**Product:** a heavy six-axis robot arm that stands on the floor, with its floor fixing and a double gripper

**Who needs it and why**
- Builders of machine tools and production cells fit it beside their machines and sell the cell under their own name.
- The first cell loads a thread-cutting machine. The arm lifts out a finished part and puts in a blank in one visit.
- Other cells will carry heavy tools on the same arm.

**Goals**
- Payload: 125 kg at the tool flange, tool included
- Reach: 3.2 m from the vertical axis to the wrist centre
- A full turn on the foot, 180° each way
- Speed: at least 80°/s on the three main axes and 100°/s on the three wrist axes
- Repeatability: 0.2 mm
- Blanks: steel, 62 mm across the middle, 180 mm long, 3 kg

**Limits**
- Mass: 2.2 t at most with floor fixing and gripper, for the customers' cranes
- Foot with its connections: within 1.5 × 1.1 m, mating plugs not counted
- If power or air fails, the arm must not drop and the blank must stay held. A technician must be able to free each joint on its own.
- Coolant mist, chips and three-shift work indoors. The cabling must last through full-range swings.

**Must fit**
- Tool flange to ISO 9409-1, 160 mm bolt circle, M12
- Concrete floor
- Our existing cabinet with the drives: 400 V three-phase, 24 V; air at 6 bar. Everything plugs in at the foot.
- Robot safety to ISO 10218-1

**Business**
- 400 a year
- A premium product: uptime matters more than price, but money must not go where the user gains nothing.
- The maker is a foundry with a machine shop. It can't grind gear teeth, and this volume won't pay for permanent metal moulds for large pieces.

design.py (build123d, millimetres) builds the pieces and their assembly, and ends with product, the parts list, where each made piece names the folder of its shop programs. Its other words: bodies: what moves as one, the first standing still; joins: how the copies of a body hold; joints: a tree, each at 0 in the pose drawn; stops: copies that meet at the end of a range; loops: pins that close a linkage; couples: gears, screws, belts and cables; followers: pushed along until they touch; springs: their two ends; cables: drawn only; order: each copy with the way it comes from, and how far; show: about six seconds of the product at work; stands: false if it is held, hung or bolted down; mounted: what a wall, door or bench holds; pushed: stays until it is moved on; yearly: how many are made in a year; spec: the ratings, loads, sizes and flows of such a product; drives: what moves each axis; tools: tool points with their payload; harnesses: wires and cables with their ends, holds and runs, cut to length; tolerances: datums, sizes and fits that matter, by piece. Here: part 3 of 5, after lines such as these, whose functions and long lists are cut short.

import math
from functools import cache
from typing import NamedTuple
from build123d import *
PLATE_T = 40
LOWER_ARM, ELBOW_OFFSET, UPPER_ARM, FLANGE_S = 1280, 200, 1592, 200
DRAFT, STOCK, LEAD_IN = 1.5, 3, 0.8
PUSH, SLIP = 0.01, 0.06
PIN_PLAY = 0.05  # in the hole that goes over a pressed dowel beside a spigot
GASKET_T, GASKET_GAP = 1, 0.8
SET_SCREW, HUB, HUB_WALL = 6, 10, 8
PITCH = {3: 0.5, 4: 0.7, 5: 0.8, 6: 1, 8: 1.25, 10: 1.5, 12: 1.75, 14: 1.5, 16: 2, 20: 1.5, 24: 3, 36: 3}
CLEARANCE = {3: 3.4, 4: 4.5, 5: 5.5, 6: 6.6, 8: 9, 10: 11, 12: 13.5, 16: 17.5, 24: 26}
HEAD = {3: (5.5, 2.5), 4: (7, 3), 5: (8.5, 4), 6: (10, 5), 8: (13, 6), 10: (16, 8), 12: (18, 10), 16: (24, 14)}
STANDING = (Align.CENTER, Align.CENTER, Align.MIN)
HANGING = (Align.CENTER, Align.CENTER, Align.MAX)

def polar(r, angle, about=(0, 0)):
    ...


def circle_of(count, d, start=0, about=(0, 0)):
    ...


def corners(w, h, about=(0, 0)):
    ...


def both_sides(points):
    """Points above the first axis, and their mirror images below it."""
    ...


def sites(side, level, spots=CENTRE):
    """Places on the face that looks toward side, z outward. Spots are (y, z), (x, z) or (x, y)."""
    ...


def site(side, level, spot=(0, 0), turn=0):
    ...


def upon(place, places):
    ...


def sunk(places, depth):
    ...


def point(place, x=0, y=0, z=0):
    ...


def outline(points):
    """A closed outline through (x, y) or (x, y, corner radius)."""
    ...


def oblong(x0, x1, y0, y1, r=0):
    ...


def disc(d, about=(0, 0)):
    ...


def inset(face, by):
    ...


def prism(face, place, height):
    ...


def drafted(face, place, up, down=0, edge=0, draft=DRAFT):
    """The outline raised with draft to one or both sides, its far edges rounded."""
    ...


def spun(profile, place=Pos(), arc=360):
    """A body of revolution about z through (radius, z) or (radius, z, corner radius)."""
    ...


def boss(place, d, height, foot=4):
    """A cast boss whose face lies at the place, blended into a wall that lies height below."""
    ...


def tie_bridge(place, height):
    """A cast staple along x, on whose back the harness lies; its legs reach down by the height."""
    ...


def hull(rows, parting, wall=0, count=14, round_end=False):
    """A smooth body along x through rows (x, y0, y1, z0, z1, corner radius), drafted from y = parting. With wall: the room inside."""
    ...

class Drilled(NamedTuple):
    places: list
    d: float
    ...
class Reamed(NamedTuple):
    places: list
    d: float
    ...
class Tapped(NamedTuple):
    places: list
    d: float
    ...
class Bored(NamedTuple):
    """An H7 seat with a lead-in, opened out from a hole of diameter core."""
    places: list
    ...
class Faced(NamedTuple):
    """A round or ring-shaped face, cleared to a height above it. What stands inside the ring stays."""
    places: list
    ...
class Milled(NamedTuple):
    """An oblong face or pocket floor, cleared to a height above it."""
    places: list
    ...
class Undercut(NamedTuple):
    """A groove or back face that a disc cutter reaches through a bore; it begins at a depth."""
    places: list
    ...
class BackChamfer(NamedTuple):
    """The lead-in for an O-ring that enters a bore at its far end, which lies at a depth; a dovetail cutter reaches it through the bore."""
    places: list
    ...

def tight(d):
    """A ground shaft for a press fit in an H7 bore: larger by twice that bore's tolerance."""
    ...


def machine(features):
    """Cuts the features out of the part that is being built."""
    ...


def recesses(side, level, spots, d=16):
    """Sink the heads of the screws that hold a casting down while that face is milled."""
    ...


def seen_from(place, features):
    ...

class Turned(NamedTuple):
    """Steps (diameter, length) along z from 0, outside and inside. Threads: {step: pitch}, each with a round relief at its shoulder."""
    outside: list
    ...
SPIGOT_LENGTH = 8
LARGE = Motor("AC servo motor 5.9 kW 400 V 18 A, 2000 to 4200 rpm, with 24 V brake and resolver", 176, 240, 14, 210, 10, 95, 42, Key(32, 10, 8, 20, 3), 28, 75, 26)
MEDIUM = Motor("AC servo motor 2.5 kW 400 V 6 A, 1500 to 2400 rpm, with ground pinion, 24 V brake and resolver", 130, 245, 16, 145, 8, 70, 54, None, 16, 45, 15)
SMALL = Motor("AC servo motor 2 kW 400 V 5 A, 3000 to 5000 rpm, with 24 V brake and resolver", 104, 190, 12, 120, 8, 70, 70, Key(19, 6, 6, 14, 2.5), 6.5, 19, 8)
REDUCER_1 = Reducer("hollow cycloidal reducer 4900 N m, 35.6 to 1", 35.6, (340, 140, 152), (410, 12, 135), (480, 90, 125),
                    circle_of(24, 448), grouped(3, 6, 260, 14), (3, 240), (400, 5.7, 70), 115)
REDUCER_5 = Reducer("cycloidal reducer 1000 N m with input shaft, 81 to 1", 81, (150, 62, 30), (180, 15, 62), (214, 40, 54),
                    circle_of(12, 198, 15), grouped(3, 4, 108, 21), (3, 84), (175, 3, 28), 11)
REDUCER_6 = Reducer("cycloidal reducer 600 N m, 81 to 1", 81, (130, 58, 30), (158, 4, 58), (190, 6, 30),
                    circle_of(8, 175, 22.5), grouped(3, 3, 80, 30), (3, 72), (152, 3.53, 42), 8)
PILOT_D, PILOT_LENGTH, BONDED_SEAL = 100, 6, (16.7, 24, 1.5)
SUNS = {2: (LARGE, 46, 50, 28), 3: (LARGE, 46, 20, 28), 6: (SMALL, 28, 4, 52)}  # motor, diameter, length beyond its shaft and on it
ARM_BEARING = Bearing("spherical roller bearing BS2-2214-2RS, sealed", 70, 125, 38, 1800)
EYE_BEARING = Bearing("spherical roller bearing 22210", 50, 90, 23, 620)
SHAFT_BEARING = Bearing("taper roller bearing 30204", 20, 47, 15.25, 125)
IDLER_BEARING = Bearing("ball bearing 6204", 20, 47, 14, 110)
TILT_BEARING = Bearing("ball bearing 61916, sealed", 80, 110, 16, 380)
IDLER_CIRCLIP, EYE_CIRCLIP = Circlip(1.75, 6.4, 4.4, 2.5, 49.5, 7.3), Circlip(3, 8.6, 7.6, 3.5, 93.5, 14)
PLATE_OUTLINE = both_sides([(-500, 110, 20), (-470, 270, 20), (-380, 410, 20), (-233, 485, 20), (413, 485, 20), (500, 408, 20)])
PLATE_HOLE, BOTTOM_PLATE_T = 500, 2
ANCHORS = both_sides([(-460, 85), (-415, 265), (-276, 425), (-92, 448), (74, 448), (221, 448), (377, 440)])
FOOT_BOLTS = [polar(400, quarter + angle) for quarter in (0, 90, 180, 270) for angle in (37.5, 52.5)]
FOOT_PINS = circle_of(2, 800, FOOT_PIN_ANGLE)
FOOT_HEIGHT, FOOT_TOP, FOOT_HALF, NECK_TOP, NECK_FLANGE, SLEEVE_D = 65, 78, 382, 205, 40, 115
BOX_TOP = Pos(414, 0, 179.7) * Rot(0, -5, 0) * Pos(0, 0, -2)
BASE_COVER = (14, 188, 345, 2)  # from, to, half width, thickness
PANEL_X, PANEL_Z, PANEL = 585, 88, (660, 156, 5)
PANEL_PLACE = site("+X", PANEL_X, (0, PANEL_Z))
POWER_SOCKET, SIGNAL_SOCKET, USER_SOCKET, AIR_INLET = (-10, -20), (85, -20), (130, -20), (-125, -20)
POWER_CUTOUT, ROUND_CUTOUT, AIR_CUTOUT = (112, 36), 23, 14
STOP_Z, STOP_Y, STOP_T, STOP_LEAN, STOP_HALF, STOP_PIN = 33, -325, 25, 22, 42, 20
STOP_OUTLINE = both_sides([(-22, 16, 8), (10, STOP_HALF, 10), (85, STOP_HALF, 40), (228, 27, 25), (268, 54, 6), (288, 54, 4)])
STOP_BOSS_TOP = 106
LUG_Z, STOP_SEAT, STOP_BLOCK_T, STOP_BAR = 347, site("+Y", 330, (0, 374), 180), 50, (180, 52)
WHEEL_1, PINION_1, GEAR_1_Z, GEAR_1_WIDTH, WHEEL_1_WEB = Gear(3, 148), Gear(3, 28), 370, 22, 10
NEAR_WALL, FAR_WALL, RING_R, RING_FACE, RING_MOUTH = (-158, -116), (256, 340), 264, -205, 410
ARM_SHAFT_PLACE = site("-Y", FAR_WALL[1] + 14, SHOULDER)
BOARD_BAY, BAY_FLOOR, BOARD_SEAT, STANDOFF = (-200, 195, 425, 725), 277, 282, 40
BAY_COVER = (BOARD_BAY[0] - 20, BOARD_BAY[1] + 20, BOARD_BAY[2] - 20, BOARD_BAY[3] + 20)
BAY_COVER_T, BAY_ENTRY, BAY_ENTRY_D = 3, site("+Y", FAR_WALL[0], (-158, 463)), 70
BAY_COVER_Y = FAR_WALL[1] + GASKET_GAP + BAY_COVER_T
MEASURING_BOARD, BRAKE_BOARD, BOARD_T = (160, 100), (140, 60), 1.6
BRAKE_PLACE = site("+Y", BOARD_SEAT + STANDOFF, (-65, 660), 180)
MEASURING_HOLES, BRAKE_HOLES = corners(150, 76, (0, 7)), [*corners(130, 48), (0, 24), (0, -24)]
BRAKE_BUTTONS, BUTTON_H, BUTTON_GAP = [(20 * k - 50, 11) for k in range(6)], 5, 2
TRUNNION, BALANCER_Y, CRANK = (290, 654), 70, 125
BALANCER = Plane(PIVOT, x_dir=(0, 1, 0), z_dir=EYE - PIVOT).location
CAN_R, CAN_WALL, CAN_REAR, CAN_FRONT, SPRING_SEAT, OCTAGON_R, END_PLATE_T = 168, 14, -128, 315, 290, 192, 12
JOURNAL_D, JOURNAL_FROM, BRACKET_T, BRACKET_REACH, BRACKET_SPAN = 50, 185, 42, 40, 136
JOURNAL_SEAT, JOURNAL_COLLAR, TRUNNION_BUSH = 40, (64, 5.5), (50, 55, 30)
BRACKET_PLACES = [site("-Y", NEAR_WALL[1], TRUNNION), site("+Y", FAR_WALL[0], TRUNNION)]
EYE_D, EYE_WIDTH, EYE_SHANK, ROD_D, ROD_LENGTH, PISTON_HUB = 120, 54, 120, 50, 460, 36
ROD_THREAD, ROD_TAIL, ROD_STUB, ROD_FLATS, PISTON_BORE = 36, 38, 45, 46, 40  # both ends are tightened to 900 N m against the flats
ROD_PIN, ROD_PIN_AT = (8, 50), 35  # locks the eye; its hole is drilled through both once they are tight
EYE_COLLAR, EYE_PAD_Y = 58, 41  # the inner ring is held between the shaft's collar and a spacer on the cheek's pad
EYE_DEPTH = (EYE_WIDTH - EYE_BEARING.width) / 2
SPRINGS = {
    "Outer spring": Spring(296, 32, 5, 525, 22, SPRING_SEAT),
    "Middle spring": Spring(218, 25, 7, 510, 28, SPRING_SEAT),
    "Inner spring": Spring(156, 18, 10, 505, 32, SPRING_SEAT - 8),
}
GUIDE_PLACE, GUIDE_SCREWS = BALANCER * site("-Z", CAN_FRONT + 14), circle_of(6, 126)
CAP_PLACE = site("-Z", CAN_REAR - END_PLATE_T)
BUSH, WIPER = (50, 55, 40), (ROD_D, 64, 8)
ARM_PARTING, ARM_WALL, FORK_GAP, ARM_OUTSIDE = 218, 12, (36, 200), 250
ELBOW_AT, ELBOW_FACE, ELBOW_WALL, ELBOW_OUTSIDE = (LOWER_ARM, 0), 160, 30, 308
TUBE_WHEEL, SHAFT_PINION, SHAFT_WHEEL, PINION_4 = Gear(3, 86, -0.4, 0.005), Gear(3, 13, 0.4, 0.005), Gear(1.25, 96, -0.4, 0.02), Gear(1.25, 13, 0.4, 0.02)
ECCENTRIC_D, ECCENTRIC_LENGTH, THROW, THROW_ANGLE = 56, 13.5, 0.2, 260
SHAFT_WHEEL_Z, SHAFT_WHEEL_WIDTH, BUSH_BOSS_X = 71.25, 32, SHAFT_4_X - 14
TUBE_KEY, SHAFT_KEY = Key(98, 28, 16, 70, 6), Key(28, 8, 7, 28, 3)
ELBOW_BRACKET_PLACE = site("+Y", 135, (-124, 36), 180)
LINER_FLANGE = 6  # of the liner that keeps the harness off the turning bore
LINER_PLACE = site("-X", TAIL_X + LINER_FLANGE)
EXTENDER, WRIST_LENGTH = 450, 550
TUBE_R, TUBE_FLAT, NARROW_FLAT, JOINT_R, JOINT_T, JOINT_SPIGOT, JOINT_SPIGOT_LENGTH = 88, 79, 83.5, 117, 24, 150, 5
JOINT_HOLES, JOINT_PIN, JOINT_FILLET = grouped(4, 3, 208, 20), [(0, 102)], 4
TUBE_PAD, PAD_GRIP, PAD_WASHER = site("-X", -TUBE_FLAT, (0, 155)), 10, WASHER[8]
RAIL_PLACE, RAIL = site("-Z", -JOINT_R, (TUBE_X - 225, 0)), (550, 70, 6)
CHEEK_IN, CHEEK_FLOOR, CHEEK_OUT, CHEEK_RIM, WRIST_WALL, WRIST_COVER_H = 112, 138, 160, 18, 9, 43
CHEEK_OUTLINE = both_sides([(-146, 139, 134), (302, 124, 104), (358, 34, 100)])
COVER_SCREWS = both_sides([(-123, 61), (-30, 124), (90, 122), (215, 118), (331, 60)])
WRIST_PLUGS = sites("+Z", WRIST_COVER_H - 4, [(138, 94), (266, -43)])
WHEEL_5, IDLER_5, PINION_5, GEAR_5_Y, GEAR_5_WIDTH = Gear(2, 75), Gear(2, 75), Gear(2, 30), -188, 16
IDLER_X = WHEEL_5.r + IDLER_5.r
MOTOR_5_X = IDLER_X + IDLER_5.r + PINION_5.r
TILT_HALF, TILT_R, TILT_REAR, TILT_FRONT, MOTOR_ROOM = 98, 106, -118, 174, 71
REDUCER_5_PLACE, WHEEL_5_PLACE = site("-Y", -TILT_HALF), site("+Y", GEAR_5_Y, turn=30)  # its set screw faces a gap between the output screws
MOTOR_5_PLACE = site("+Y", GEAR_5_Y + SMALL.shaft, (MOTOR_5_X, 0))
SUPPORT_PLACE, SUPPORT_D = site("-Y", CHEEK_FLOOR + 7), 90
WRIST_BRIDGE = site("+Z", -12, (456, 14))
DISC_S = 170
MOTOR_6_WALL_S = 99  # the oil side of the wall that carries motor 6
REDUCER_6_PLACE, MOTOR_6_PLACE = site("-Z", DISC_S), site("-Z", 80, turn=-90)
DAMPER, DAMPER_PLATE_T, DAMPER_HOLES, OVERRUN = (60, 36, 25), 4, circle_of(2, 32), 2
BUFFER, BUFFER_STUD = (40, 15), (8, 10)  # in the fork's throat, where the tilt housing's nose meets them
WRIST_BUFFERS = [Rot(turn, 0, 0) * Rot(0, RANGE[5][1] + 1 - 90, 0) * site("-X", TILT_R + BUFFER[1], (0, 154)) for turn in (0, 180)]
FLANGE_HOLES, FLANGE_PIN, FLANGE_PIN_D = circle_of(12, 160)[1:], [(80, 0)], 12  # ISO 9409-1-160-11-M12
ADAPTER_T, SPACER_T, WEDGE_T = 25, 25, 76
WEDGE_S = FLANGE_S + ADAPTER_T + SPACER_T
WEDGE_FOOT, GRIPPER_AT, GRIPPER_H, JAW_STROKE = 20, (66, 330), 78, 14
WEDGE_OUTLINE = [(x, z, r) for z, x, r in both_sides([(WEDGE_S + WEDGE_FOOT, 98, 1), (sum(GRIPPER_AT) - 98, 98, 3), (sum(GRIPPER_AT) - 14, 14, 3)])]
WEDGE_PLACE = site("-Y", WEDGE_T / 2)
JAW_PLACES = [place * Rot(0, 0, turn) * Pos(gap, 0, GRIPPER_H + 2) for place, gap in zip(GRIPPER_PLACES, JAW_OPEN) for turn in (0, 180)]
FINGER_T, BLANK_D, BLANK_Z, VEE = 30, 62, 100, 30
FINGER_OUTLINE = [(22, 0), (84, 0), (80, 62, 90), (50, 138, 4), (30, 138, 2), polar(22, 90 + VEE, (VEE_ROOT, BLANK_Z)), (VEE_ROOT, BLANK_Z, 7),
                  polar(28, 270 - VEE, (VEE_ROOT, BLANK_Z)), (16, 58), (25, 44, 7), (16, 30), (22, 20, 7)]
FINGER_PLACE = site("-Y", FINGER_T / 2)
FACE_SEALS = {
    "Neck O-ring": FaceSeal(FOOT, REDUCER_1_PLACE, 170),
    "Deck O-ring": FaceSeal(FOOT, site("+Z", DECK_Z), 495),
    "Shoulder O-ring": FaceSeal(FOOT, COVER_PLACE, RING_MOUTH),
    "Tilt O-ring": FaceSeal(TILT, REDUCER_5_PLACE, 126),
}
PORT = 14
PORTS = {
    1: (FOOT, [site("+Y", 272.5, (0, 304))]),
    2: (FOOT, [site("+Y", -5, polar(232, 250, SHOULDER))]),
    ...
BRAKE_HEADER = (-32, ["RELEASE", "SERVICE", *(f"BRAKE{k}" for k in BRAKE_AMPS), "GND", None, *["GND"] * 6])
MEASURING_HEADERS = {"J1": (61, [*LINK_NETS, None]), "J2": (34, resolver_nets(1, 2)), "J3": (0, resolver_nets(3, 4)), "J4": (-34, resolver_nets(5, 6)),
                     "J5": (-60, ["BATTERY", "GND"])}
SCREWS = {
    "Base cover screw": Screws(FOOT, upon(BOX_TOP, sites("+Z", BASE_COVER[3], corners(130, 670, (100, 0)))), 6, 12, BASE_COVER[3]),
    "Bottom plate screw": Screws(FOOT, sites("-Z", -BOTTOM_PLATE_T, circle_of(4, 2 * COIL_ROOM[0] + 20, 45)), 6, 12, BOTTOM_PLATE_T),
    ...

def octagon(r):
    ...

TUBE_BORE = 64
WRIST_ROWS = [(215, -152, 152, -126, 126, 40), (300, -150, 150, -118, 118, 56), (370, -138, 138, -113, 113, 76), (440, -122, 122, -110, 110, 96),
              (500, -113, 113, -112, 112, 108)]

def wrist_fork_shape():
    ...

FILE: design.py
@cache
def wrist_fork_cores():
    throat = prism(outline(both_sides([(-170, 170), (248, 170), (168, 65, 30)])), site("-Y", CHEEK_IN), 2 * CHEEK_IN)
    throat += prism(disc(REDUCER_5.case[0] - 2 * STOCK), site("-Y", 0), CHEEK_FLOOR + STOCK + 1)
    throat += prism(disc(SUPPORT_D - 2 * STOCK), site("+Y", 0), CHEEK_FLOOR + STOCK + 1)
    throat += [prism(disc(BUFFER[0] + 10), place, 40) for place in WRIST_BUFFERS]
    tray = inset(outline(CHEEK_OUTLINE), CHEEK_RIM)
    seat = GEAR_5_Y + SMALL.shaft + STOCK
    seats = [disc(REDUCER_5.flange[0] + 4), disc(48, (IDLER_X, 0))]
    gear_side = (inset(tray, 1) & oblong(-200, 200, -200, 200)) - [*seats, oblong(0, 210, -6, 6)]
    cable_side = tray - disc(132)
    with BuildPart() as room:  # walls and pockets
        add(hull([(240, -116, 134, -116, 116, 40), (300, -122, 136, -114, 114, 56), *WRIST_ROWS[2:]], 0, WRIST_WALL, 9))
        add(prism(outline(both_sides([(178, 62, 20), (221, 116, 10), (270, 113, 60), (338, 45, 60)])), site("-Y", 126), 126 + CHEEK_IN - 2))
        add(spun([(0, 480), (101, 480), (101, WRIST_LENGTH - 40, 5), (68, WRIST_LENGTH - 40), (68, 570), (0, 570)], site("+X", 0)))
        add(prism(oblong(MOTOR_5_X - MOTOR_ROOM, MOTOR_5_X + MOTOR_ROOM, -MOTOR_ROOM, MOTOR_ROOM, 26), site("-Y", CHEEK_OUT + 10), CHEEK_OUT + 10 - seat))
        add([prism(tray, site("-Y", CHEEK_OUT + 12), CHEEK_OUT + 12 - CHEEK_FLOOR), prism(cable_side, site("-Y", CHEEK_FLOOR), CHEEK_FLOOR - CHEEK_IN - WRIST_WALL)])
        add(tie_bridge(WRIST_BRIDGE, 96), mode=Mode.SUBTRACT)
        add([prism(disc(BUFFER[0] + 24), place, 50) for place in sunk(WRIST_BUFFERS, 14)], mode=Mode.SUBTRACT)
        add(prism(disc(132), site("+Y", CHEEK_FLOOR), STOCK), mode=Mode.SUBTRACT)
        add(prism(disc(SMALL.spigot - 2 * STOCK), MOTOR_5_PLACE * Pos(0, 0, -25), 30))
    with BuildPart() as gears:
        add(prism(tray, site("-Y", -CHEEK_FLOOR), CHEEK_OUT + 12 - CHEEK_FLOOR))
        add(prism(gear_side, site("-Y", -CHEEK_IN - WRIST_WALL), 20))
        add([prism(face, site("-Y", -CHEEK_FLOOR), STOCK) for face in seats], mode=Mode.SUBTRACT)
    return [room.part, throat, gears.part]


WRIST_FORK_CLAMPS = [SCREWS[name]._replace(grip=SCREWS[name].grip - STOCK).threads(beyond) for name, beyond in (("Support pin screw", 17), ("Motor 5 screw", 11))]
SUPPORT_SEAT = Faced(sites("+Y", CHEEK_FLOOR), 136, 76)
WRIST_FORK_CUTS = [
    Milled([site("-Y", -CHEEK_OUT, (104, 0)), site("+Y", CHEEK_OUT, (104, 0))], 530, 310),
    Faced(sites("-Y", -CHEEK_FLOOR), REDUCER_5.flange[0] + 8, 166), Faced(sites("-Y", -CHEEK_FLOOR, [(IDLER_X, 0)]), 52),
    Bored(sites("-Y", -CHEEK_FLOOR), REDUCER_5.case[0], 28, REDUCER_5.case[0] - 2 * STOCK), Bored(sites("-Y", -CHEEK_FLOOR, [(IDLER_X, 0)]), 25, 20),
    Bored(sites("-Y", -CHEEK_FLOOR, [(MOTOR_5_X, 0)]), SMALL.spigot, 25, SMALL.spigot - 2 * STOCK),
    BackChamfer(sites("-Y", -CHEEK_FLOOR, [(MOTOR_5_X, 0)]), SMALL.spigot, CHEEK_FLOOR + MOTOR_5_PLACE.position.Y),
    Bored(sites("+Y", CHEEK_FLOOR), SUPPORT_D, 28, SUPPORT_D - 2 * STOCK), Milled([MOTOR_5_PLACE], SMALL.width + 2, SMALL.width + 2),
    Faced(sites("+X", WRIST_LENGTH), 2 * JOINT_R + 8, 130), Bored(sites("+X", WRIST_LENGTH), JOINT_SPIGOT, JOINT_SPIGOT_LENGTH + 2, 136),
    Reamed(sites("+X", WRIST_LENGTH, JOINT_PIN), 10, 14), Tapped(WRIST_BUFFERS, BUFFER_STUD[0], 17),
    Tapped([Rot(angle, 0, 0) * site("-Y", -JOINT_R, (WRIST_LENGTH - 20, 0)) for angle in (-55, 35)], 6, 10),  # for a dress pack
    *seen_from(Pos(-UPPER_ARM, 0, 0), [SCREWS["Extender screw"].threads()]),
    *(SCREWS[name].threads() for name in ("Reducer 5 case screw", "Gear side screw", "Cable side screw", "Coupling screw")),
]


def make_wrist_fork():
    with BuildPart() as fork:
        add(wrist_fork_shape())
        add(wrist_fork_cores(), mode=Mode.SUBTRACT)
        machine([*WRIST_FORK_CLAMPS, SUPPORT_SEAT, *WRIST_FORK_CUTS])
    return fork.part


@cache
def wrist_cover_shape():
    with BuildPart() as shape:
        add(drafted(outline(CHEEK_OUTLINE), Pos(0, 0, -STOCK), WRIST_COVER_H + STOCK, edge=30))
        add(spun([(0, WRIST_COVER_H - 3), (87, WRIST_COVER_H - 3, 3), (92, WRIST_COVER_H + 2), (0, WRIST_COVER_H + 2)]), mode=Mode.SUBTRACT)
    return shape.part


def wrist_cover_cores():
    with BuildPart() as room:
        add(drafted(inset(outline(CHEEK_OUTLINE), CHEEK_RIM + 1), Pos(0, 0, -15), WRIST_COVER_H + 5, edge=16, draft=3))
        with Locations(*[(*at, -15) for at in COVER_SCREWS]):  # walls round the counterbores
            Cone(15, 17.5, WRIST_COVER_H + 10, align=STANDING, mode=Mode.SUBTRACT)
    return [room.part]


WRIST_COVER_CUTS = [Milled(sites("-Z", 0, [(104, 0)]), 530, 310), Drilled(sites("-Z", -STOCK, COVER_SCREWS), CLEARANCE[6], WRIST_COVER_H + STOCK),
                    Faced(sites("+Z", 14, COVER_SCREWS), 20, 0, 30)]
WRIST_PLUG_CUTS = [Faced(WRIST_PLUGS, 36, 0, 5), Tapped(WRIST_PLUGS, 20, 16)]


def make_wrist_cable_cover():
    with BuildPart() as cover:
        add(wrist_cover_shape())
        add(wrist_cover_cores(), mode=Mode.SUBTRACT)
        machine(WRIST_COVER_CUTS)
    return cover.part


def make_wrist_gear_cover():
    with BuildPart() as cover:
        add(wrist_cover_shape())
        add(wrist_cover_cores(), mode=Mode.SUBTRACT)
        machine(WRIST_COVER_CUTS + WRIST_PLUG_CUTS)
    return cover.part


FACE_6_S = DISC_S - REDUCER_6.flange[2]


@cache
def tilt_housing_shape():
    with BuildPart() as shape:
        add(drafted(oblong(-86, 86, TILT_REAR - 2 * STOCK, 96, 8), site("-Y", 0), 82, 82, 5))
        add(spun([(0, 70), (80, 70), (TILT_R, 104, 20), (TILT_R, TILT_FRONT + STOCK), (0, TILT_FRONT + STOCK)]))
        add([boss(site(side, y), 142, 19, 2) for side, y in (("-Y", -TILT_HALF - STOCK), ("+Y", TILT_HALF + STOCK))])
        split(bisect_by=Plane.XY.offset(TILT_REAR - STOCK))
    return shape.part


@cache
def tilt_housing_cores():
    with BuildPart() as room:
        add(prism(oblong(-MOTOR_ROOM, MOTOR_ROOM, -MOTOR_ROOM, MOTOR_ROOM, 24), Pos(0, 0, TILT_REAR - 15), 80 - STOCK - TILT_REAR + 15))
        add(spun([(0, 60), (32, 60), (32, MOTOR_6_WALL_S), (69, MOTOR_6_WALL_S, 3), (70, 110), (76, 113), (76, FACE_6_S + STOCK), (94, FACE_6_S + STOCK), (94, 190), (0, 190)]))
        add(prism(disc(98), site("+Y", 60), 55))
    return [room.part]


TILT_HOUSING_CLAMPS = [recesses("-Z", 80, circle_of(4, SMALL.bolt_circle, 45)), SCREWS["Motor 6 screw"].threads(8)]
TILT_HOUSING_CUTS = [
    Faced([REDUCER_5_PLACE, site("+Y", TILT_HALF)], 156), Bored([REDUCER_5_PLACE], 60, PILOT_LENGTH + 1), FACE_SEALS["Tilt O-ring"].groove(),
    Bored(sites("+Y", TILT_HALF), TILT_BEARING.seat, TILT_BEARING.width, 98),
    Faced(sites("+Z", TILT_FRONT), 2 * TILT_R + 10, 180), Bored(sites("+Z", TILT_FRONT), 194, TILT_FRONT - FACE_6_S, 150),
    Bored(sites("+Z", FACE_6_S), REDUCER_6.case[0], 30, 128), Bored(sites("+Z", MOTOR_6_WALL_S), SMALL.spigot, 24, 64),
    BackChamfer(sites("+Z", MOTOR_6_WALL_S), SMALL.spigot, MOTOR_6_WALL_S - MOTOR_6_PLACE.position.Z),
    Milled(sites("-Z", TILT_REAR), 184, 176), Milled([MOTOR_6_PLACE], SMALL.width + 2, SMALL.width + 2),
    SCREWS["Reducer 5 output screw"].threads(13), SCREWS["Tilt lid screw"].threads(), SCREWS["Reducer 6 case screw"].threads(), Tapped(PORTS[6][1], PORT, 35),
]


def make_tilt_housing():
    with BuildPart() as housing:
        add(tilt_housing_shape())
        add(tilt_housing_cores(), mode=Mode.SUBTRACT)
        machine(TILT_HOUSING_CLAMPS + TILT_HOUSING_CUTS)
    return housing.part


# ================================================================ Turned pieces
CABLE_SLEEVE = Turned([(tight(SLEEVE_D), NECK_FLANGE), (118, 4), (SLEEVE_D, 203)], [(106, 247)])
PINION_1_BLANK = Turned([(PINION_1.d, GEAR_1_WIDTH), (LARGE.key.hub, HUB)], [(LARGE.key.shaft, GEAR_1_WIDTH + HUB)])
ARM_SHAFT = Turned([(140, 14), (80 - SLIP, 84), (78, 5), (ARM_BEARING.shaft, ARM_BEARING.width + 1)])  # the reducer alone locates the arm along its axis
EYE_SPACER = Turned([(EYE_COLLAR, BALANCER_Y - EYE_BEARING.width / 2 - EYE_PAD_Y)], [(EYE_BEARING.bore + 0.1, BALANCER_Y - EYE_BEARING.width / 2 - EYE_PAD_Y)])
EYE_SHAFT = Turned([(tight(60), 52), (EYE_COLLAR, ARM_OUTSIDE - 52 - BALANCER_Y - EYE_BEARING.width / 2), (EYE_BEARING.shaft, EYE_BEARING.width + EYE_SPACER.length - 1), (tight(40), 38)])
TRUNNION_PIN = Turned([(tight(JOURNAL_SEAT), 30), JOURNAL_COLLAR, (JOURNAL_D - SLIP, BRACKET_T - JOURNAL_COLLAR[1])])
LEVER_PIN = Turned([(tight(STOP_PIN), 62), (STOP_PIN - 2, 8)])
PISTON = Turned([(292, 22), (228, 6), (164, 4), (116, 4)], [(PISTON_BORE, PISTON_HUB)])
PISTON_ROD = Turned([(ROD_THREAD, ROD_TAIL + 6), (PISTON_BORE - SLIP, PISTON_HUB - 6), (ROD_D - SLIP, ROD_LENGTH), (ROD_THREAD, ROD_STUB)],
                    threads=dict.fromkeys((0, 3), PITCH[ROD_THREAD]))
ROD_GUIDE = Turned([(150, 14), (100 - SLIP, 33), (76, 150)], [WIPER[1:], (BUSH[1], 189)])
BALANCER_CAP = Turned([(190, 8), (146, 30)], [(130, 26), (20 - PITCH[20], 12)])
TUBE_WHEEL_BLANK = Turned([(TUBE_WHEEL.d, 40), (156, 32), (118, 7)], [(TUBE_KEY.shaft, 79)])  # shrunk on at 130 C; the nut sets the bearings before it cools
PINION_SHAFT = Turned([(SHAFT_BEARING.shaft, SHAFT_BEARING.width), (26, 12), (SHAFT_PINION.d, 44), (tight(SHAFT_KEY.shaft), SHAFT_WHEEL_WIDTH), (SHAFT_BEARING.shaft, SHAFT_BEARING.width)])
SHAFT_TEETH = (SHAFT_WHEEL_Z - PINION_SHAFT.outside[2][1], SHAFT_WHEEL_Z)
SHAFT_WHEEL_BLANK = Turned([(SHAFT_WHEEL.d, SHAFT_WHEEL_WIDTH)], [(SHAFT_KEY.shaft, SHAFT_WHEEL_WIDTH)])
ECCENTRIC_BLANK = Turned([(tight(ECCENTRIC_D), ECCENTRIC_LENGTH)], [(SHAFT_BEARING.seat - 2 * THROW - 0.1, ECCENTRIC_LENGTH)])
ECCENTRIC_MARK = [Drilled(sites("+Z", ECCENTRIC_LENGTH, [(2.3 - ECCENTRIC_D / 2, 0)]), 1.5, 1)]
TUBE_LINER = Turned([(88, LINER_FLANGE), (TUBE_BORE - 3, 110)], [(56, 3), (52, 107 + LINER_FLANGE)])
TUBE_LINER_CUTS = seen_from(LINER_PLACE, [SCREWS["Liner screw"].holes()])
PINION_5_BLANK = Turned([(PINION_5.d, GEAR_5_WIDTH), (SMALL.key.hub, HUB)], [(SMALL.key.shaft, GEAR_5_WIDTH + HUB)])
WHEEL_5_BLANK = Turned([(WHEEL_5.d, GEAR_5_WIDTH), (SMALL.key.hub, HUB)], [(SMALL.key.shaft, GEAR_5_WIDTH + HUB)])
IDLER_LIP, IDLER_NOSE = 1.5, 4  # the cover stands 2 mm before the pin's nose and keeps it in
IDLER_BLANK = Turned([(IDLER_5.d, GEAR_5_WIDTH), (62, 5.5)], [(42, IDLER_LIP), (IDLER_BEARING.seat, 20)], grooves=[(47, 49.5, IDLER_LIP + IDLER_BEARING.width, 1.85)])  # DIN 472
IDLER_PIN = Turned([(IDLER_BEARING.shaft, IDLER_NOSE + IDLER_LIP + IDLER_BEARING.width), (26, 8), (32, 26.5), (tight(25), 18)], grooves=[(20, 19, IDLER_NOSE + IDLER_LIP - 1.3, 1.3)])  # DIN 471
SUPPORT_PIN = Turned([(128, 7), (SUPPORT_D - SLIP, 39), (TILT_BEARING.shaft, TILT_BEARING.width + 1)], [(66, 63)])
TURNING_DISC = Turned([(130, 6), (200, 24)], [(44, 22), (100, 8)])  # ISO 9409-1-160
TOOL_ADAPTER = Turned([(100 - SLIP, 6), (210, ADAPTER_T)], [(70, 25), (100, 6)])
TOOL_SPACER = Turned([(100 - SLIP, 5), (210, SPACER_T)], [(80, 30)])
WEDGE_PLATE = Turned([(210, WEDGE_FOOT)])
WORM_BLANK = Turned([(40, 45), (BLANK_D, 90), (40, 45)])

SLEEVE_PLACE, ADAPTER_PLACE, SPACER_PLACE = site("+Z", NECK_TOP - NECK_FLANGE), site("+Z", FLANGE_S - 6), site("+Z", FLANGE_S + ADAPTER_T - 5)
CAP_PLUG = CAP_PLACE * Pos(0, 0, BALANCER_CAP.length)
ARM_SHAFT_CUTS = [*seen_from(ARM_SHAFT_PLACE, [SCREWS["Arm shaft screw"].holes()]), Tapped(sites("-Z", 0, circle_of(2, 116, 90)), 10, 17)]  # with jacking threads
PISTON_ROD_CUTS = [Milled([Rot(0, 0, turn) * site("+Y", ROD_FLATS / 2, (0, PISTON_ROD.length - ROD_STUB - 19)) for turn in (0, 180)], 60, 24, 2.5),
                   Drilled([site("+X", ROD_THREAD / 2, (0, PISTON_ROD.length - ROD_STUB + ROD_PIN_AT))], ROD_PIN[0], ROD_THREAD + 1)]
ROD_GUIDE_CUTS = seen_from(BALANCER.inverse() * GUIDE_PLACE, [SCREWS["Guide screw"].holes()])
BALANCER_CAP_CUTS = seen_from(CAP_PLACE, [SCREWS["Cap screw"].holes(), Tapped([CAP_PLUG], 20, 16)])
SUPPORT_PIN_CUTS = [*seen_from(SUPPORT_PLACE, [SCREWS["Support pin screw"].holes()]), Tapped(sites("-Z", 0, circle_of(2, 112)), 6, 9)]  # with jacking threads
TURNING_DISC_CUTS = seen_from(site("+Z", DISC_S), [SCREWS["Turning disc screw"].seats(11)._replace(d=18), SCREWS["Turning disc screw"].holes(),
                                                   Tapped(sites("+Z", FLANGE_S, FLANGE_HOLES), 12, 28), Reamed(sites("+Z", FLANGE_S, FLANGE_PIN), FLANGE_PIN_D, 12)])
TOOL_ADAPTER_CUTS = seen_from(ADAPTER_PLACE, [SCREWS["Adapter screw"].seats(14)._replace(d=20), SCREWS["Adapter screw"].holes(), SCREWS["Plate screw"].threads(8),
                                              Reamed(sites("+Z", FLANGE_S + ADAPTER_T, FLANGE_PIN), FLANGE_PIN_D + PIN_PLAY, ADAPTER_T + 1)])
TOOL_SPACER_CUTS = seen_from(SPACER_PLACE, [Drilled(sunk(SCREWS["Plate screw"].places, WEDGE_FOOT), CLEARANCE[10], SPACER_T + 1)])
WEDGE_PLATE_CUTS = seen_from(site("+Z", WEDGE_S), [SCREWS["Plate screw"].holes(), SCREWS["Wedge screw"].holes()])
PINION_SHAFT_CUTS = [SHAFT_KEY.seat(SHAFT_WHEEL_Z + SHAFT_WHEEL_WIDTH / 2)]
EYE_SHAFT_CUTS, LEVER_PIN_CUTS = [Tapped(sites("-Z", 0), 16, 24)], [Tapped(sites("-Z", 0), 8, 12)]  # for the puller
HUB_1_HOLE, HUB_5_HOLE = LARGE.key.set_screw_hole(GEAR_1_WIDTH + HUB / 2), SMALL.key.set_screw_hole(GEAR_5_WIDTH + HUB / 2)
SUN_HOLES = {k: m.key.set_screw_hole(on_shaft - HUB / 2) for k, (m, _, _, on_shaft) in SUNS.items()}


def turned_piece(blank, cuts=()):
    with BuildPart() as piece:
        add(blank.solid())
        machine(cuts)
    return piece.part


def gear_piece(blank, gear, key=None, *holes):
    with BuildPart() as piece:
        add(blank.solid())
        add(gear.gaps(-1, blank.outside[0][1] + 1), mode=Mode.SUBTRACT)
        if key:
            add(key.keyway(-1, blank.length + 1), mode=Mode.SUBTRACT)
        machine(holes)
    return piece.part


def make_cable_sleeve():
    return turned_piece(CABLE_SLEEVE)


def make_arm_shaft():
    return turned_piece(ARM_SHAFT, ARM_SHAFT_CUTS)


def make_eye_shaft():
    return turned_piece(EYE_SHAFT, EYE_SHAFT_CUTS)


def make_eye_spacer():
    return turned_piece(EYE_SPACER)


def make_trunnion_pin():
    return turned_piece(TRUNNION_PIN)


def make_stop_pin():
    return turned_piece(LEVER_PIN, LEVER_PIN_CUTS)


def make_piston():
    return turned_piece(PISTON)


def make_piston_rod():
    return turned_piece(PISTON_ROD, PISTON_ROD_CUTS)


def make_rod_guide():
    return turned_piece(ROD_GUIDE, ROD_GUIDE_CUTS)


def make_balancer_cap():
    return turned_piece(BALANCER_CAP, BALANCER_CAP_CUTS)


def make_eccentric_bush():
    with BuildPart() as bush:
        add(ECCENTRIC_BLANK.solid())
        with Locations((THROW, 0)):
            Cylinder(SHAFT_BEARING.seat / 2, ECCENTRIC_LENGTH, align=STANDING, mode=Mode.SUBTRACT)
        machine(ECCENTRIC_MARK)
    return bush.part


def make_tube_liner():
    return turned_piece(TUBE_LINER, TUBE_LINER_CUTS)


def make_idler_pin():
    return turned_piece(IDLER_PIN)


def make_support_pin():
    return turned_piece(SUPPORT_PIN, SUPPORT_PIN_CUTS)


def make_turning_disc():
    return turned_piece(TURNING_DISC, TURNING_DISC_CUTS)


def make_tool_adapter():
    return turned_piece(TOOL_ADAPTER, TOOL_ADAPTER_CUTS)


def make_tool_spacer():
    return turned_piece(TOOL_SPACER, TOOL_SPACER_CUTS)


def make_wedge_plate():
    return turned_piece(WEDGE_PLATE, WEDGE_PLATE_CUTS)


def make_worm_blank():
    return turned_piece(WORM_BLANK)


def make_pinion_1():
    return gear_piece(PINION_1_BLANK, PINION_1, LARGE.key, HUB_1_HOLE)


def make_tube_wheel():
    return gear_piece(TUBE_WHEEL_BLANK, TUBE_WHEEL, TUBE_KEY)


def make_shaft_wheel():
    return gear_piece(SHAFT_WHEEL_BLANK, SHAFT_WHEEL, SHAFT_KEY)


def make_pinion_5():
    return gear_piece(PINION_5_BLANK, PINION_5, SMALL.key, HUB_5_HOLE)


def make_wheel_5():
    return gear_piece(WHEEL_5_BLANK, WHEEL_5, SMALL.key, HUB_5_HOLE)


def make_idler():
    return gear_piece(IDLER_BLANK, IDLER_5)


def make_pinion_shaft():
    with BuildPart() as shaft:
        add(PINION_SHAFT.solid())
        add(SHAFT_PINION.gaps(SHAFT_TEETH[0] - 1, SHAFT_TEETH[1] + 1), mode=Mode.SUBTRACT)
        machine(PINION_SHAFT_CUTS)
    return shaft.part


# ================================================================ Milled and moulded pieces
CENTRE_WHEEL_CUTS = [Drilled(sites("+Z", GEAR_1_WIDTH, circle_of(8, 165)), CLEARANCE[8], 24), Drilled(sites("+Z", GEAR_1_WIDTH, circle_of(6, 360)), 11, 24),
                     Bored(sites("+Z", GEAR_1_WIDTH), 200, GEAR_1_WIDTH - WHEEL_1_WEB, 134), Bored(sites("+Z", WHEEL_1_WEB), 140, WHEEL_1_WEB + 0.5, 134)]
BRACKET_OUTLINE = both_sides([(-BRACKET_REACH, 86), (25 - BRACKET_REACH, 86, 4), (25 - BRACKET_REACH, 46, 9), (46, 46, 45)])
TRUNNION_BRACKET_CUTS = [Bored(sites("+Z", BRACKET_T), TRUNNION_BUSH[1], BRACKET_T + 1), Faced(sites("-Z", 5), JOURNAL_COLLAR[0] + 2, 0, 5.5),
                         Faced(sites("+Z", BRACKET_T - 3), 196, 74),
                         *seen_from(BRACKET_PLACES[0], [Drilled(SCREWS["Trunnion screw"].places[:2], CLEARANCE[16], 26)])]
EYE_NIPPLE = Rot(0, 0, 45) * site("+X", EYE_D / 2, (0, EYE_WIDTH / 2))
ROD_EYE_CUTS = [Bored(sites("+Z", EYE_WIDTH), EYE_BEARING.seat, EYE_WIDTH - EYE_DEPTH), Bored(sites("-Z", 0), 80, 9), Bored(sites("-Z", 9), 77, EYE_DEPTH - 8),
                Undercut(sites("+Z", EYE_WIDTH), EYE_CIRCLIP.groove, EYE_DEPTH - EYE_CIRCLIP.t - 0.15, EYE_CIRCLIP.t + 0.15, EYE_BEARING.d),  # DIN 472
                Drilled(sites("+Z", EYE_WIDTH, [(0, ROD_PIN_AT - EYE_SHANK)]), ROD_PIN[0], EYE_WIDTH + 1),
                Tapped(sites("-Y", -EYE_SHANK, [(0, EYE_WIDTH / 2)]), ROD_THREAD, ROD_STUB + 5), Tapped([EYE_NIPPLE], 6, 17)]
FINGER_SCREWS = SCREWS["Finger screw"]._replace(places=SCREWS["Finger screw"].places[:2])
FINGER_CUTS = seen_from(JAW_PLACES[0] * FINGER_PLACE, [FINGER_SCREWS.seats(92)._replace(d=14), FINGER_SCREWS.holes()])
WEDGE_CUTS = seen_from(WEDGE_PLACE, [SCREWS["Gripper screw"].threads(), SCREWS["Wedge screw"].threads()])
PAD_SIZE, PAD_T = 60, 12
TUBE_PAD_CUTS = [Faced(sites("+Z", PAD_GRIP), 20), Drilled(sites("+Z", PAD_GRIP), CLEARANCE[8], PAD_GRIP + 1)]


def make_centre_wheel():
    with BuildPart() as wheel:
        Cylinder(WHEEL_1.d / 2, GEAR_1_WIDTH, align=STANDING)
        machine(CENTRE_WHEEL_CUTS)
        add(WHEEL_1.gaps(-1, GEAR_1_WIDTH + 1), mode=Mode.SUBTRACT)
    return wheel.part


def make_trunnion_bracket():
    with BuildPart() as bracket:
        extrude(outline(BRACKET_OUTLINE), BRACKET_T)
        machine(TRUNNION_BRACKET_CUTS)
    return bracket.part


def eye_outline():
    with BuildSketch() as eye:
        Circle(EYE_D / 2)
        Rectangle(ROD_D + 4, EYE_SHANK, align=(Align.CENTER, Align.MAX))
        fillet(eye.vertices().group_by(Axis.Y)[1], 20)
    return eye.face()


def make_rod_eye():
    with BuildPart() as eye:
        extrude(eye_outline(), EYE_WIDTH)
        machine(ROD_EYE_CUTS)
    return eye.part


def make_finger():
    with BuildPart() as finger:
        extrude(outline(FINGER_OUTLINE), FINGER_T)
        machine(FINGER_CUTS)
    return finger.part


def pad_outline():
    return outline([(*p, 9) for p in corners(PAD_SIZE, PAD_SIZE)])


def make_tube_pad():
    with BuildPart() as pad:
        extrude(pad_outline(), PAD_T)
        machine(TUBE_PAD_CUTS)
    return pad.part


def make_damper():
    with BuildPart() as damper:
        add(drafted(centred(*DAMPER[:2], 6), Pos(), DAMPER[2], edge=2))
        with Locations(DAMPER_HOLES):
            Cone(5.5, 6, DAMPER[2], align=STANDING, mode=Mode.SUBTRACT)
    return damper.part


def make_bay_grommet():
    r = BAY_ENTRY_D / 2 + 0.4
    with BuildPart() as grommet:  # slit with a knife to go round the harness
        add(spun([(12.5, 0), (r + 6, 0), (r + 6, 3), (r, 3), (r, 21), (r - 1.5, 25), (r - 4, 25), (r - 4.5, 2, 1), (12.5, 2)]))
    return grommet.part


def make_button_pad():
    with BuildPart() as pad:  # shuts the cover's holes, and presses the brake buttons with its plungers
        extrude(centred(136, 36, 5), 1)
        with Locations([(x, 0) for x, _ in BRAKE_BUTTONS]):
            Cone(3.5, 3, FAR_WALL[1] + GASKET_GAP - BOARD_SEAT - STANDOFF - BOARD_T - BUTTON_H - BUTTON_GAP, align=STANDING)
    return pad.part


def make_gripper_wedge():
    with BuildPart() as wedge:
        extrude(outline(WEDGE_OUTLINE), WEDGE_T)
        machine(WEDGE_CUTS)
    return wedge.part


# ================================================================ Flat pieces
class Flat(NamedTuple):
    """A blank cut from sheet or plate: outline, thickness, cut openings, and the holes that are drilled afterwards."""
    face: Face
    t: float
    openings: list = []
    cuts: list = []

    def solid(self):
        with BuildPart() as piece:
            extrude(self.face, self.t)
            if self.openings:
                extrude(self.openings, self.t, mode=Mode.SUBTRACT)
            machine(self.cuts)
        return piece.part


def screw_holes(name, place):
    screws = SCREWS[name]
    return [disc(CLEARANCE[screws.d], point(p)[:2]) for p in upon(place.inverse(), screws.places)]


def centred(w, h, r, about=(0, 0)):
    return outline([(*p, r) for p in corners(w, h, about)])


BAY_COVER_PLACE, ELBOW_COVER_PLACE, TILT_LID_PLACE = site("-Y", BAY_COVER_Y), site("+Y", ELBOW_OUTSIDE, ELBOW_AT), site("-Z", TILT_REAR)
APRON_PLACE = site("+Z", STOP_BOSS_TOP, (0, STOP_Y - STOP_T / 2))
END_PLATE_PLACE, GROMMET = site("+Z", CAN_REAR - END_PLATE_T), (70, 84)
FLOOR_PLATE = Flat(outline(PLATE_OUTLINE), PLATE_T, [disc(PLATE_HOLE)],
                   [Drilled(sites("+Z", PLATE_T, ANCHORS), 18, PLATE_T + 1), Tapped(sites("+Z", PLATE_T, FOOT_BOLTS), 24, PLATE_T + 6), Reamed(sites("+Z", PLATE_T, FOOT_PINS), 12, 20)])
BASE_LID = Flat(oblong(BASE_COVER[0], BASE_COVER[1], -BASE_COVER[2], BASE_COVER[2], 5), BASE_COVER[3], screw_holes("Base cover screw", BOX_TOP))
BOTTOM_PLATE = Flat(disc(PLATE_HOLE - 6), BOTTOM_PLATE_T, screw_holes("Bottom plate screw", site("-Z", 0)))  # the harness's coil slides on it, in cable grease

CONNECTOR_PANEL = Flat(centred(*PANEL[:2], 6), PANEL[2],
                       [*screw_holes("Panel screw", PANEL_PLACE), centred(*POWER_CUTOUT, 2, POWER_SOCKET), disc(ROUND_CUTOUT, SIGNAL_SOCKET), disc(ROUND_CUTOUT, USER_SOCKET), disc(AIR_CUTOUT, AIR_INLET)],
                       seen_from(PANEL_PLACE, [SCREWS[name].threads() for name in ("Power socket screw", "Round socket screw", "Regulator screw")]))
STOP_LEVER = Flat(outline(STOP_OUTLINE), STOP_T, cuts=[Reamed(sites("+Z", STOP_T), STOP_PIN + 0.1, STOP_T + 1)])
STOP_NOSE = [(-106, 25, 6), (-STOP_BAR[1] / 2, 25, 15), (-STOP_BAR[1] / 2, STOP_BAR[0] / 2, 6), (STOP_BAR[1] / 2, STOP_BAR[0] / 2, 6)]
STOP_BLOCK = Flat(outline([(x, y, r) for y, x, r in both_sides(STOP_NOSE)]), STOP_BLOCK_T, cuts=seen_from(STOP_SEAT, [SCREWS["Stop block screw"].holes()]))
STOP_APRON = Flat(centred(230, 60, 5), 4, [centred(158, STOP_T + 1, 0.5)])
DAMPER_PLATE = Flat(centred(*DAMPER[:2], 6), DAMPER_PLATE_T, [disc(CLEARANCE[6], at) for at in DAMPER_HOLES])
BAY_LID = Flat(oblong(*BAY_COVER, 8), BAY_COVER_T, screw_holes("Bay cover screw", BAY_COVER_PLACE) + [disc(16, point(BAY_COVER_PLACE.inverse() * BRAKE_PLACE, *at)[:2]) for at in BRAKE_BUTTONS])
BAY_GASKET = Flat(BAY_LID.face, GASKET_T, [oblong(*BOARD_BAY, 12), *screw_holes("Bay cover screw", BAY_COVER_PLACE)])
ELBOW_LID = Flat(((disc(278) - disc(GROMMET[1])) & oblong(0.2, 150, -150, 150)).face(), 5,  # two halves close round the harness
                 [hole for hole in screw_holes("Elbow cover screw", ELBOW_COVER_PLACE) if hole.center().X > 0])
ELBOW_BRACKET = Flat(oblong(-22, 114, -12, 12, 6), 4, [*screw_holes("Elbow bracket screw", ELBOW_BRACKET_PLACE), disc(10, (84, 0))])
TILT_LID = Flat(centred(168, 160, 8), 2, screw_holes("Tilt lid screw", TILT_LID_PLACE))
VALVE_RAIL = Flat(centred(*RAIL[:2], 4), RAIL[2], screw_holes("Rail screw", RAIL_PLACE), seen_from(RAIL_PLACE, [SCREWS[name].threads() for name in ("Valve screw", "Rail clamp screw")]))
END_PLATE = Flat(octagon(OCTAGON_R - 2), END_PLATE_T, [disc(100), *screw_holes("End plate screw", END_PLATE_PLACE)], seen_from(END_PLATE_PLACE, [SCREWS["Cap screw"].threads()]))
WRIST_GASKET = Flat(outline(CHEEK_OUTLINE), GASKET_T, [inset(outline(CHEEK_OUTLINE), CHEEK_RIM), *(disc(CLEARANCE[6], at) for at in COVER_SCREWS)])


def make_floor_plate():
    return FLOOR_PLATE.solid()


def make_bottom_plate():
    return BOTTOM_PLATE.solid()


def make_base_cover():
    return BASE_LID.solid()


def make_connector_panel():
    return CONNECTOR_PANEL.solid()


def make_stop_lever():
    return STOP_LEVER.solid()


def make_stop_block():
    return STOP_BLOCK.solid()


def make_stop_apron():
    return STOP_APRON.solid()


def make_damper_plate():
    return DAMPER_PLATE.solid()


def make_bay_cover():
    return BAY_LID.solid()


def make_elbow_cover():
    return ELBOW_LID.solid()


def make_elbow_bracket():
    return ELBOW_BRACKET.solid()


def make_tilt_lid():
    return TILT_LID.solid()


def make_end_plate():
    return END_PLATE.solid()


def make_valve_rail():
    return VALVE_RAIL.solid()


def make_wrist_gasket():
    return WRIST_GASKET.solid()


def make_bay_gasket():
    return BAY_GASKET.solid()


def peg_holes(board, headers):
    """For the pegs of the Micro-Fit headers along the lower edge."""
    return [disc(3, (x + dx, 4.6 - board[1] / 2)) for x, nets in headers for dx in {side * (0.75 * len(nets) - 3.65) * (len(nets) > 6) for side in (-1, 1)}]


def make_measuring_board():
    return Flat(centred(*MEASURING_BOARD, 0), BOARD_T, [disc(3.2, at) for at in MEASURING_HOLES] + peg_holes(MEASURING_BOARD, MEASURING_HEADERS.values())).solid()


def make_brake_board():
    return Flat(centred(*BRAKE_BOARD, 0), BOARD_T, [disc(3.2, at) for at in BRAKE_HOLES] + peg_holes(BRAKE_BOARD, [BRAKE_HEADER])).solid()


def tube(bore, d, length, z=0):
    return spun([(bore / 2, z), (d / 2, z), (d / 2, z + length), (bore / 2, z + length)])


def spring_tube(name):
    spring = SPRINGS[name]
    return tube(spring.outer - 2 * spring.wire, spring.outer, spring.fitted)


def make_outer_spring():
    return spring_tube("Outer spring")


def make_middle_spring():
    return spring_tube("Middle spring")


def make_inner_spring():
    return spring_tube("Inner spring")


# ================================================================ Bought units
def motor_layout(m):
    """Inside radius, shaft radius, and where the stator, the rear shield and the brake end."""
    return 0.42 * m.width, round(0.1 * m.width), 0.56 * m.length, 0.66 * m.length, 0.8 * m.length


def motor_sockets(m):
    """The mouths of the power and the signal socket."""
    if m is LARGE:
        return sites("+X", m.width / 2 + 4, [(18, m.length - 22), (-18, m.length - 22)])
    return sites("+Z", m.length + 4, [(30, -32), (-2, -32)]) if m is MEDIUM else sites("+X", m.width / 2 + 6, [(0, 90), (0, 70)])


def make_motor_case(m):
    half, (inside, shaft, _, shield, _) = m.width / 2, motor_layout(m)
    flat = (m.bolt_circle / 2 - HEAD[m.screw][0] / 2 - 1.5) * math.sqrt(2) - half
    eight = outline([(*p, 5) for p in both_sides([(-half, flat), (-flat, half), (flat, half), (half, flat)])])
    lid = m.length - 0.22 * m.width
    with BuildPart() as case:
        extrude(centred(m.width, m.width, 0.11 * m.width), m.flange)
        extrude(eight, m.length)
        fillet(case.edges().group_by(Axis.Z)[-1], 4)
        add([prism(centred(300, 300, 0) - inset(eight, 1.2), Pos(0, 0, z), 1.5) for z in (m.flange + 14, lid)], mode=Mode.SUBTRACT)
        with Locations((0, 0, m.flange)), PolarLocations(m.bolt_circle / 2 + 3, 4, 45):
            Cylinder(0.085 * m.width + 3, lid - m.flange, align=STANDING, mode=Mode.SUBTRACT)
        Cylinder(m.spigot / 2 - 0.02, SPIGOT_LENGTH, align=HANGING)
        with Locations((0, 0, m.length)), PolarLocations(half - 9, 4, 12):  # screws of the lid
            Cylinder(4, 3, align=STANDING)
        add([tube(m.spigot - 5, m.spigot + 2, 3.8, -6), tube(0, 2 * inside, shield - 14 - m.flange, m.flange + 2), tube(0, 2 * inside, m.length - shield - 5, shield),
             tube(0, 2 * shaft + SLIP, shield + 20, -10)], mode=Mode.SUBTRACT)
        with PolarLocations(m.bolt_circle / 2, 4, 45):
            Cylinder(CLEARANCE[m.screw] / 2, m.flange, align=STANDING, mode=Mode.SUBTRACT)
        with Locations(motor_sockets(m)):
            Box(24, 15, 9, align=HANGING) if m is SMALL else Cylinder(12, 7, align=HANGING)
    return case.part


def make_stator(m):
    inside, _, end, _, _ = motor_layout(m)
    bore, start = 0.6 * inside, m.flange + 6
    return spun([(bore + 3, start, 4), (inside - 4, start, 4), (inside - 4, start + 12), (inside, start + 12), (inside, end - 12), (inside - 4, end - 12),
                 (inside - 4, end, 4), (bore + 3, end, 4), (bore + 3, end - 12), (bore, end - 12), (bore, start + 12), (bore + 3, start + 12)])


def make_brake(m):
    inside, shaft, _, start, end = motor_layout(m)
    return spun([(shaft + 3, start), (inside - 3, start), (inside - 3, end), (shaft + 3, end), (shaft + 3, end - 4), (inside - 10, end - 4), (inside - 10, end - 9), (shaft + 3, end - 9)])


def make_resolver(m):
    return tube(33, 53, 18, motor_layout(m)[4])


def make_rotor(m):
    inside, shaft, stator, _, brake = motor_layout(m)
    with BuildPart() as rotor:
        add([tube(0, 2 * shaft, brake + 9, -10), tube(0, 1.2 * inside - 2, stator - m.flange - 30, m.flange + 18), tube(0, 2 * inside - 22, 4.4, brake - 8.7),
             tube(0, 12, 8, brake - 4), tube(0, 32, 14, brake + 2), tube(0, m.key.shaft - PUSH if m.key else PINION_4.d, m.shaft, -m.shaft)])
        if m.key:
            add(m.key.solid(m.key.length / 2 + 1 - m.shaft))
        else:
            add(PINION_4.gaps(-m.shaft - 1, SHAFT_WHEEL_WIDTH + 2 - m.shaft), mode=Mode.SUBTRACT)
    return rotor.part


def disc_layout(r):
    """Pins, their circle and diameter, and the thickness and levels of the two lobed discs."""
    pins, gap = 40, (r.case[0] - r.output[0]) / 2
    thick = 0.17 * r.output[1]
    return pins, r.output[0] + 0.7 * gap, 0.32 * gap, thick, (r.output[1] / 2 - thick, r.output[1] / 2)


def carrier_posts(r, grow=0):
    """The posts round the output screws, and the crankshafts between them."""
    count, screws = r.cranks[0], r.output_holes
    radii, half = [math.hypot(*p) for p in screws], min(abs(math.degrees(math.atan2(p[1], p[0]))) for p in screws)
    with BuildSketch() as posts:
        with PolarLocations(0, count):
            SlotArc(Edge.make_circle((max(radii) + min(radii)) / 2, start_angle=half + 2, end_angle=360 / count - half - 2), max(radii) - min(radii) + 0.095 * r.output[0] + 2 * grow)
        with PolarLocations(r.cranks[1] / 2, count):
            Circle(0.04 * r.output[0] + grow)
    return posts.sketch


def make_reducer_case(r, screw):
    pins, circle, pin, thick, (low, _) = disc_layout(r)
    with BuildPart() as case:
        add([tube(r.output[0] + SLIP, d - SLIP, z1 - z0, z0) for d, z0, z1 in (r.case, r.flange)])
        add([tube(0, circle, 2 * thick + 1, low - 0.5), tube(r.seal[0], r.case[0] + 2, r.seal[1] + 1.1, r.seal[2] - (r.seal[1] + 1.1) / 2)], mode=Mode.SUBTRACT)
        with Locations((0, 0, low - 0.5)), PolarLocations(circle / 2, pins):
            Cylinder(pin / 2, 2 * thick + 1, align=STANDING)
        with Locations(*[(*p, r.flange[1]) for p in r.case_holes]):
            Cylinder(CLEARANCE[screw] / 2, r.flange[2] - r.flange[1], align=STANDING, mode=Mode.SUBTRACT)
    return case.part


def make_reducer_output(r, screw, pilot, thread=0):
    d, length, bore = r.output
    _, _, _, thick, (low, _) = disc_layout(r)
    with BuildPart() as carrier:
        add([tube(bore, d, low), tube(bore, d, low, length - low), prism(carrier_posts(r), Pos(0, 0, low), 2 * thick)])
        if pilot:
            Cylinder(pilot / 2 - SLIP / 2, PILOT_LENGTH, align=HANGING)
        if pilot == PILOT_D:
            with Locations((0, 0, length)), PolarLocations(r.cranks[1] / 2, r.cranks[0]):  # crankshaft gears
                Cylinder(12, 4, align=STANDING)
                add(tube(0, 76, 16, 4))
        with Locations(r.output_holes):
            Cylinder((screw if thread else CLEARANCE[screw]) / 2, thread or length, align=STANDING, mode=Mode.SUBTRACT)
    return carrier.part


def make_cycloid_disc(r):
    pins, circle, pin, thick, _ = disc_layout(r)
    crest = (circle - pin) / 2 - 0.3  # the lobes stand clear of the pins
    with BuildPart() as lobed:
        extrude(outline([(*polar(crest - 0.5 * pin * (k % 2), 180 * k / (pins - 1)), pin / 2) for k in range(2 * pins - 2)]), thick - 0.8)
        add([prism(carrier_posts(r, 1), Pos(), thick), tube(0, r.output[2] + 8, thick)], mode=Mode.SUBTRACT)
    return lobed.part


def input_collar(r, bore=0):
    """The collar that keeps the input between the two plates of the carrier."""
    _, _, _, thick, (low, _) = disc_layout(r)
    return tube(bore, r.output[2] + 5, 2 * thick - 0.1, low + 0.05)


def make_centre_tube():
    top = GEAR_1_Z - NECK_TOP
    with BuildPart() as centre:
        add([tube(120, REDUCER_1.output[2] - SLIP, 138, 6), input_collar(REDUCER_1, 120), tube(120, 184, top - 140.1, 140.1), tube(120, 140 - SLIP, 8, top)])
        with Locations(*[(*p, top) for p in circle_of(8, 165)]):
            Hole(4, 14)
    return centre.part


def make_input_gear(axis):
    """A reducer's sun gear on the motor's shaft, from the shaft's end."""
    m, d, beyond, on_shaft = SUNS[axis]
    with BuildPart() as sun:
        add([tube(0, d, beyond + on_shaft, -beyond), tube(0, m.key.hub, HUB, on_shaft - HUB)])
        add([tube(0, m.key.shaft, on_shaft), m.key.keyway(0, on_shaft)], mode=Mode.SUBTRACT)
        machine([SUN_HOLES[axis]])
    return sun.part


def make_input_shaft():
    seat = WHEEL_5_BLANK.length
    with BuildPart() as shaft:
        add([tube(0, SMALL.key.shaft - PUSH, seat), tube(0, 40, 1.9, seat), tube(0, REDUCER_5.output[2] - SLIP, 60, seat), SMALL.key.solid(8)])
        add(WHEEL_5_PLACE.inverse() * REDUCER_5_PLACE * input_collar(REDUCER_5))
    return shaft.part


def raceway(b):
    """Where the rolling elements, drawn with the inner ring, meet the outer ring."""
    r, h = b.d / 2, (b.d - b.bore) / 2
    if "taper" in b.name:
        return [(r - 0.42 * h, 0), (r - 0.14 * h, 0.8 * b.width)]
    return [(r - 0.34 * h, 0), (r - 0.34 * h, 0.15 * b.width), (r - 0.18 * h, 0.5 * b.width), (r - 0.34 * h, 0.85 * b.width), (r - 0.34 * h, b.width)]


def make_outer_ring(b):
    return spun([*raceway(b), (b.d / 2, raceway(b)[-1][1], 0.5), (b.d / 2, 0, 1)])


def make_inner_ring(b):
    r, rib = b.bore / 2, b.bore / 2 + 0.17 * (b.d - b.bore)
    rollers = [(x - 0.04, z) for x, z in raceway(b)]
    (x0, z0), (x1, z1) = rollers[:2]
    rollers[0], rollers[-1] = (x0 + (x1 - x0) / (z1 - z0), 1), (rollers[-1][0], min(rollers[-1][1], b.width - 1))
    return spun([(r, 0, 1), (rib, 0), (rib, 1), *rollers, (rib, b.width - 1), (rib, b.width), (r, b.width, 1)])


def make_lip_seal(bore, d, w):
    r, h = bore / 2, (d - bore) / 2
    return spun([(r + a * h, b * w) for a, b in ((0.15, 0), (1, 0), (1, 0.9), (0.93, 1), (0.75, 1), (0.75, 0.28), (0.33, 0.28), (0.33, 0.95), (0.2, 0.95), (0, 0.72), (0.15, 0.28))])


def make_o_ring(bore, cord):
    with BuildPart() as ring:
        Torus((bore + cord) / 2, cord / 2)
    return ring.part


@cache
def make_screw(d, length):
    with BuildPart() as screw:
        add(spun([(0, -length), (d / 2 - 0.5, -length), (d / 2, 0.5 - length), (d / 2, 0), (HEAD[d][0] / 2, 0), (HEAD[d][0] / 2, 0.9 * d), (HEAD[d][0] / 2 - 0.1 * d, d), (0, d)]))
        add(hexagon(HEAD[d][1], d, 0.45 * d), mode=Mode.SUBTRACT)
    return screw.part


def hexagon(across, height, z=0):
    return prism(outline(circle_of(6, across / math.cos(math.radians(30)))), Pos(0, 0, z), height)


def make_nut(d=24, across=36, height=21.5):
    with BuildPart() as nut:
        add(spun([(d / 2, 0), (across / 2 - 0.2, 0), (0.6 * across, 2.2), (0.6 * across, height - 2.2), (across / 2 - 0.2, height), (d / 2, height)]))
        add(hexagon(across, height), mode=Mode.INTERSECT)
    return nut.part


def make_anchor():
    with BuildPart() as anchor:
        add([tube(0, 16, PLATE_T + 28, -PLATE_T), tube(0, 34, 3), Pos(0, 0, 3) * make_nut(15, 24, 14.8)])
    return anchor.part


def make_pin(d, length):
    return Turned([(d, length)]).solid()


def make_oil_plug():
    with BuildPart() as plug:
        add([tube(0, 20, 14, -14), tube(0, 25, 4)])
        add(hexagon(10, 8, -3.5), mode=Mode.SUBTRACT)
    return plug.part


def make_taper_plug():
    with BuildPart() as plug:
        Cylinder(PORT / 2, 10, align=HANGING)
        add(hexagon(7, 6, -5), mode=Mode.SUBTRACT)
    return plug.part


def make_set_screw():
    r = SET_SCREW / 2
    with BuildPart() as screw:
        add(spun([(0, 0), (r, 0), (r, 0.6 - SET_SCREW), (r - 0.6, -SET_SCREW), (0, -SET_SCREW)]))
        add(hexagon(3, 3, -2.4), mode=Mode.SUBTRACT)
    return screw.part


GREASE_NIPPLE_D = 6  # thread, major diameter
GREASE_NIPPLE_DEEP = 5.5  # length of the thread
GREASE_NIPPLE_AF = 7  # hexagon, across flats
GREASE_NIPPLE_BODY = 3  # height of the hexagon
GREASE_NIPPLE_ANGLE = 0  # the head's lean from the thread's axis
GREASE_NIPPLE_Z = 3  # height at which the head's axis leaves the thread's
GREASE_NIPPLE_OUT = 0  # along the head's axis to its foot
GREASE_NIPPLE_HEAD = 6.5  # diameter of the head's bead, which the coupler grips
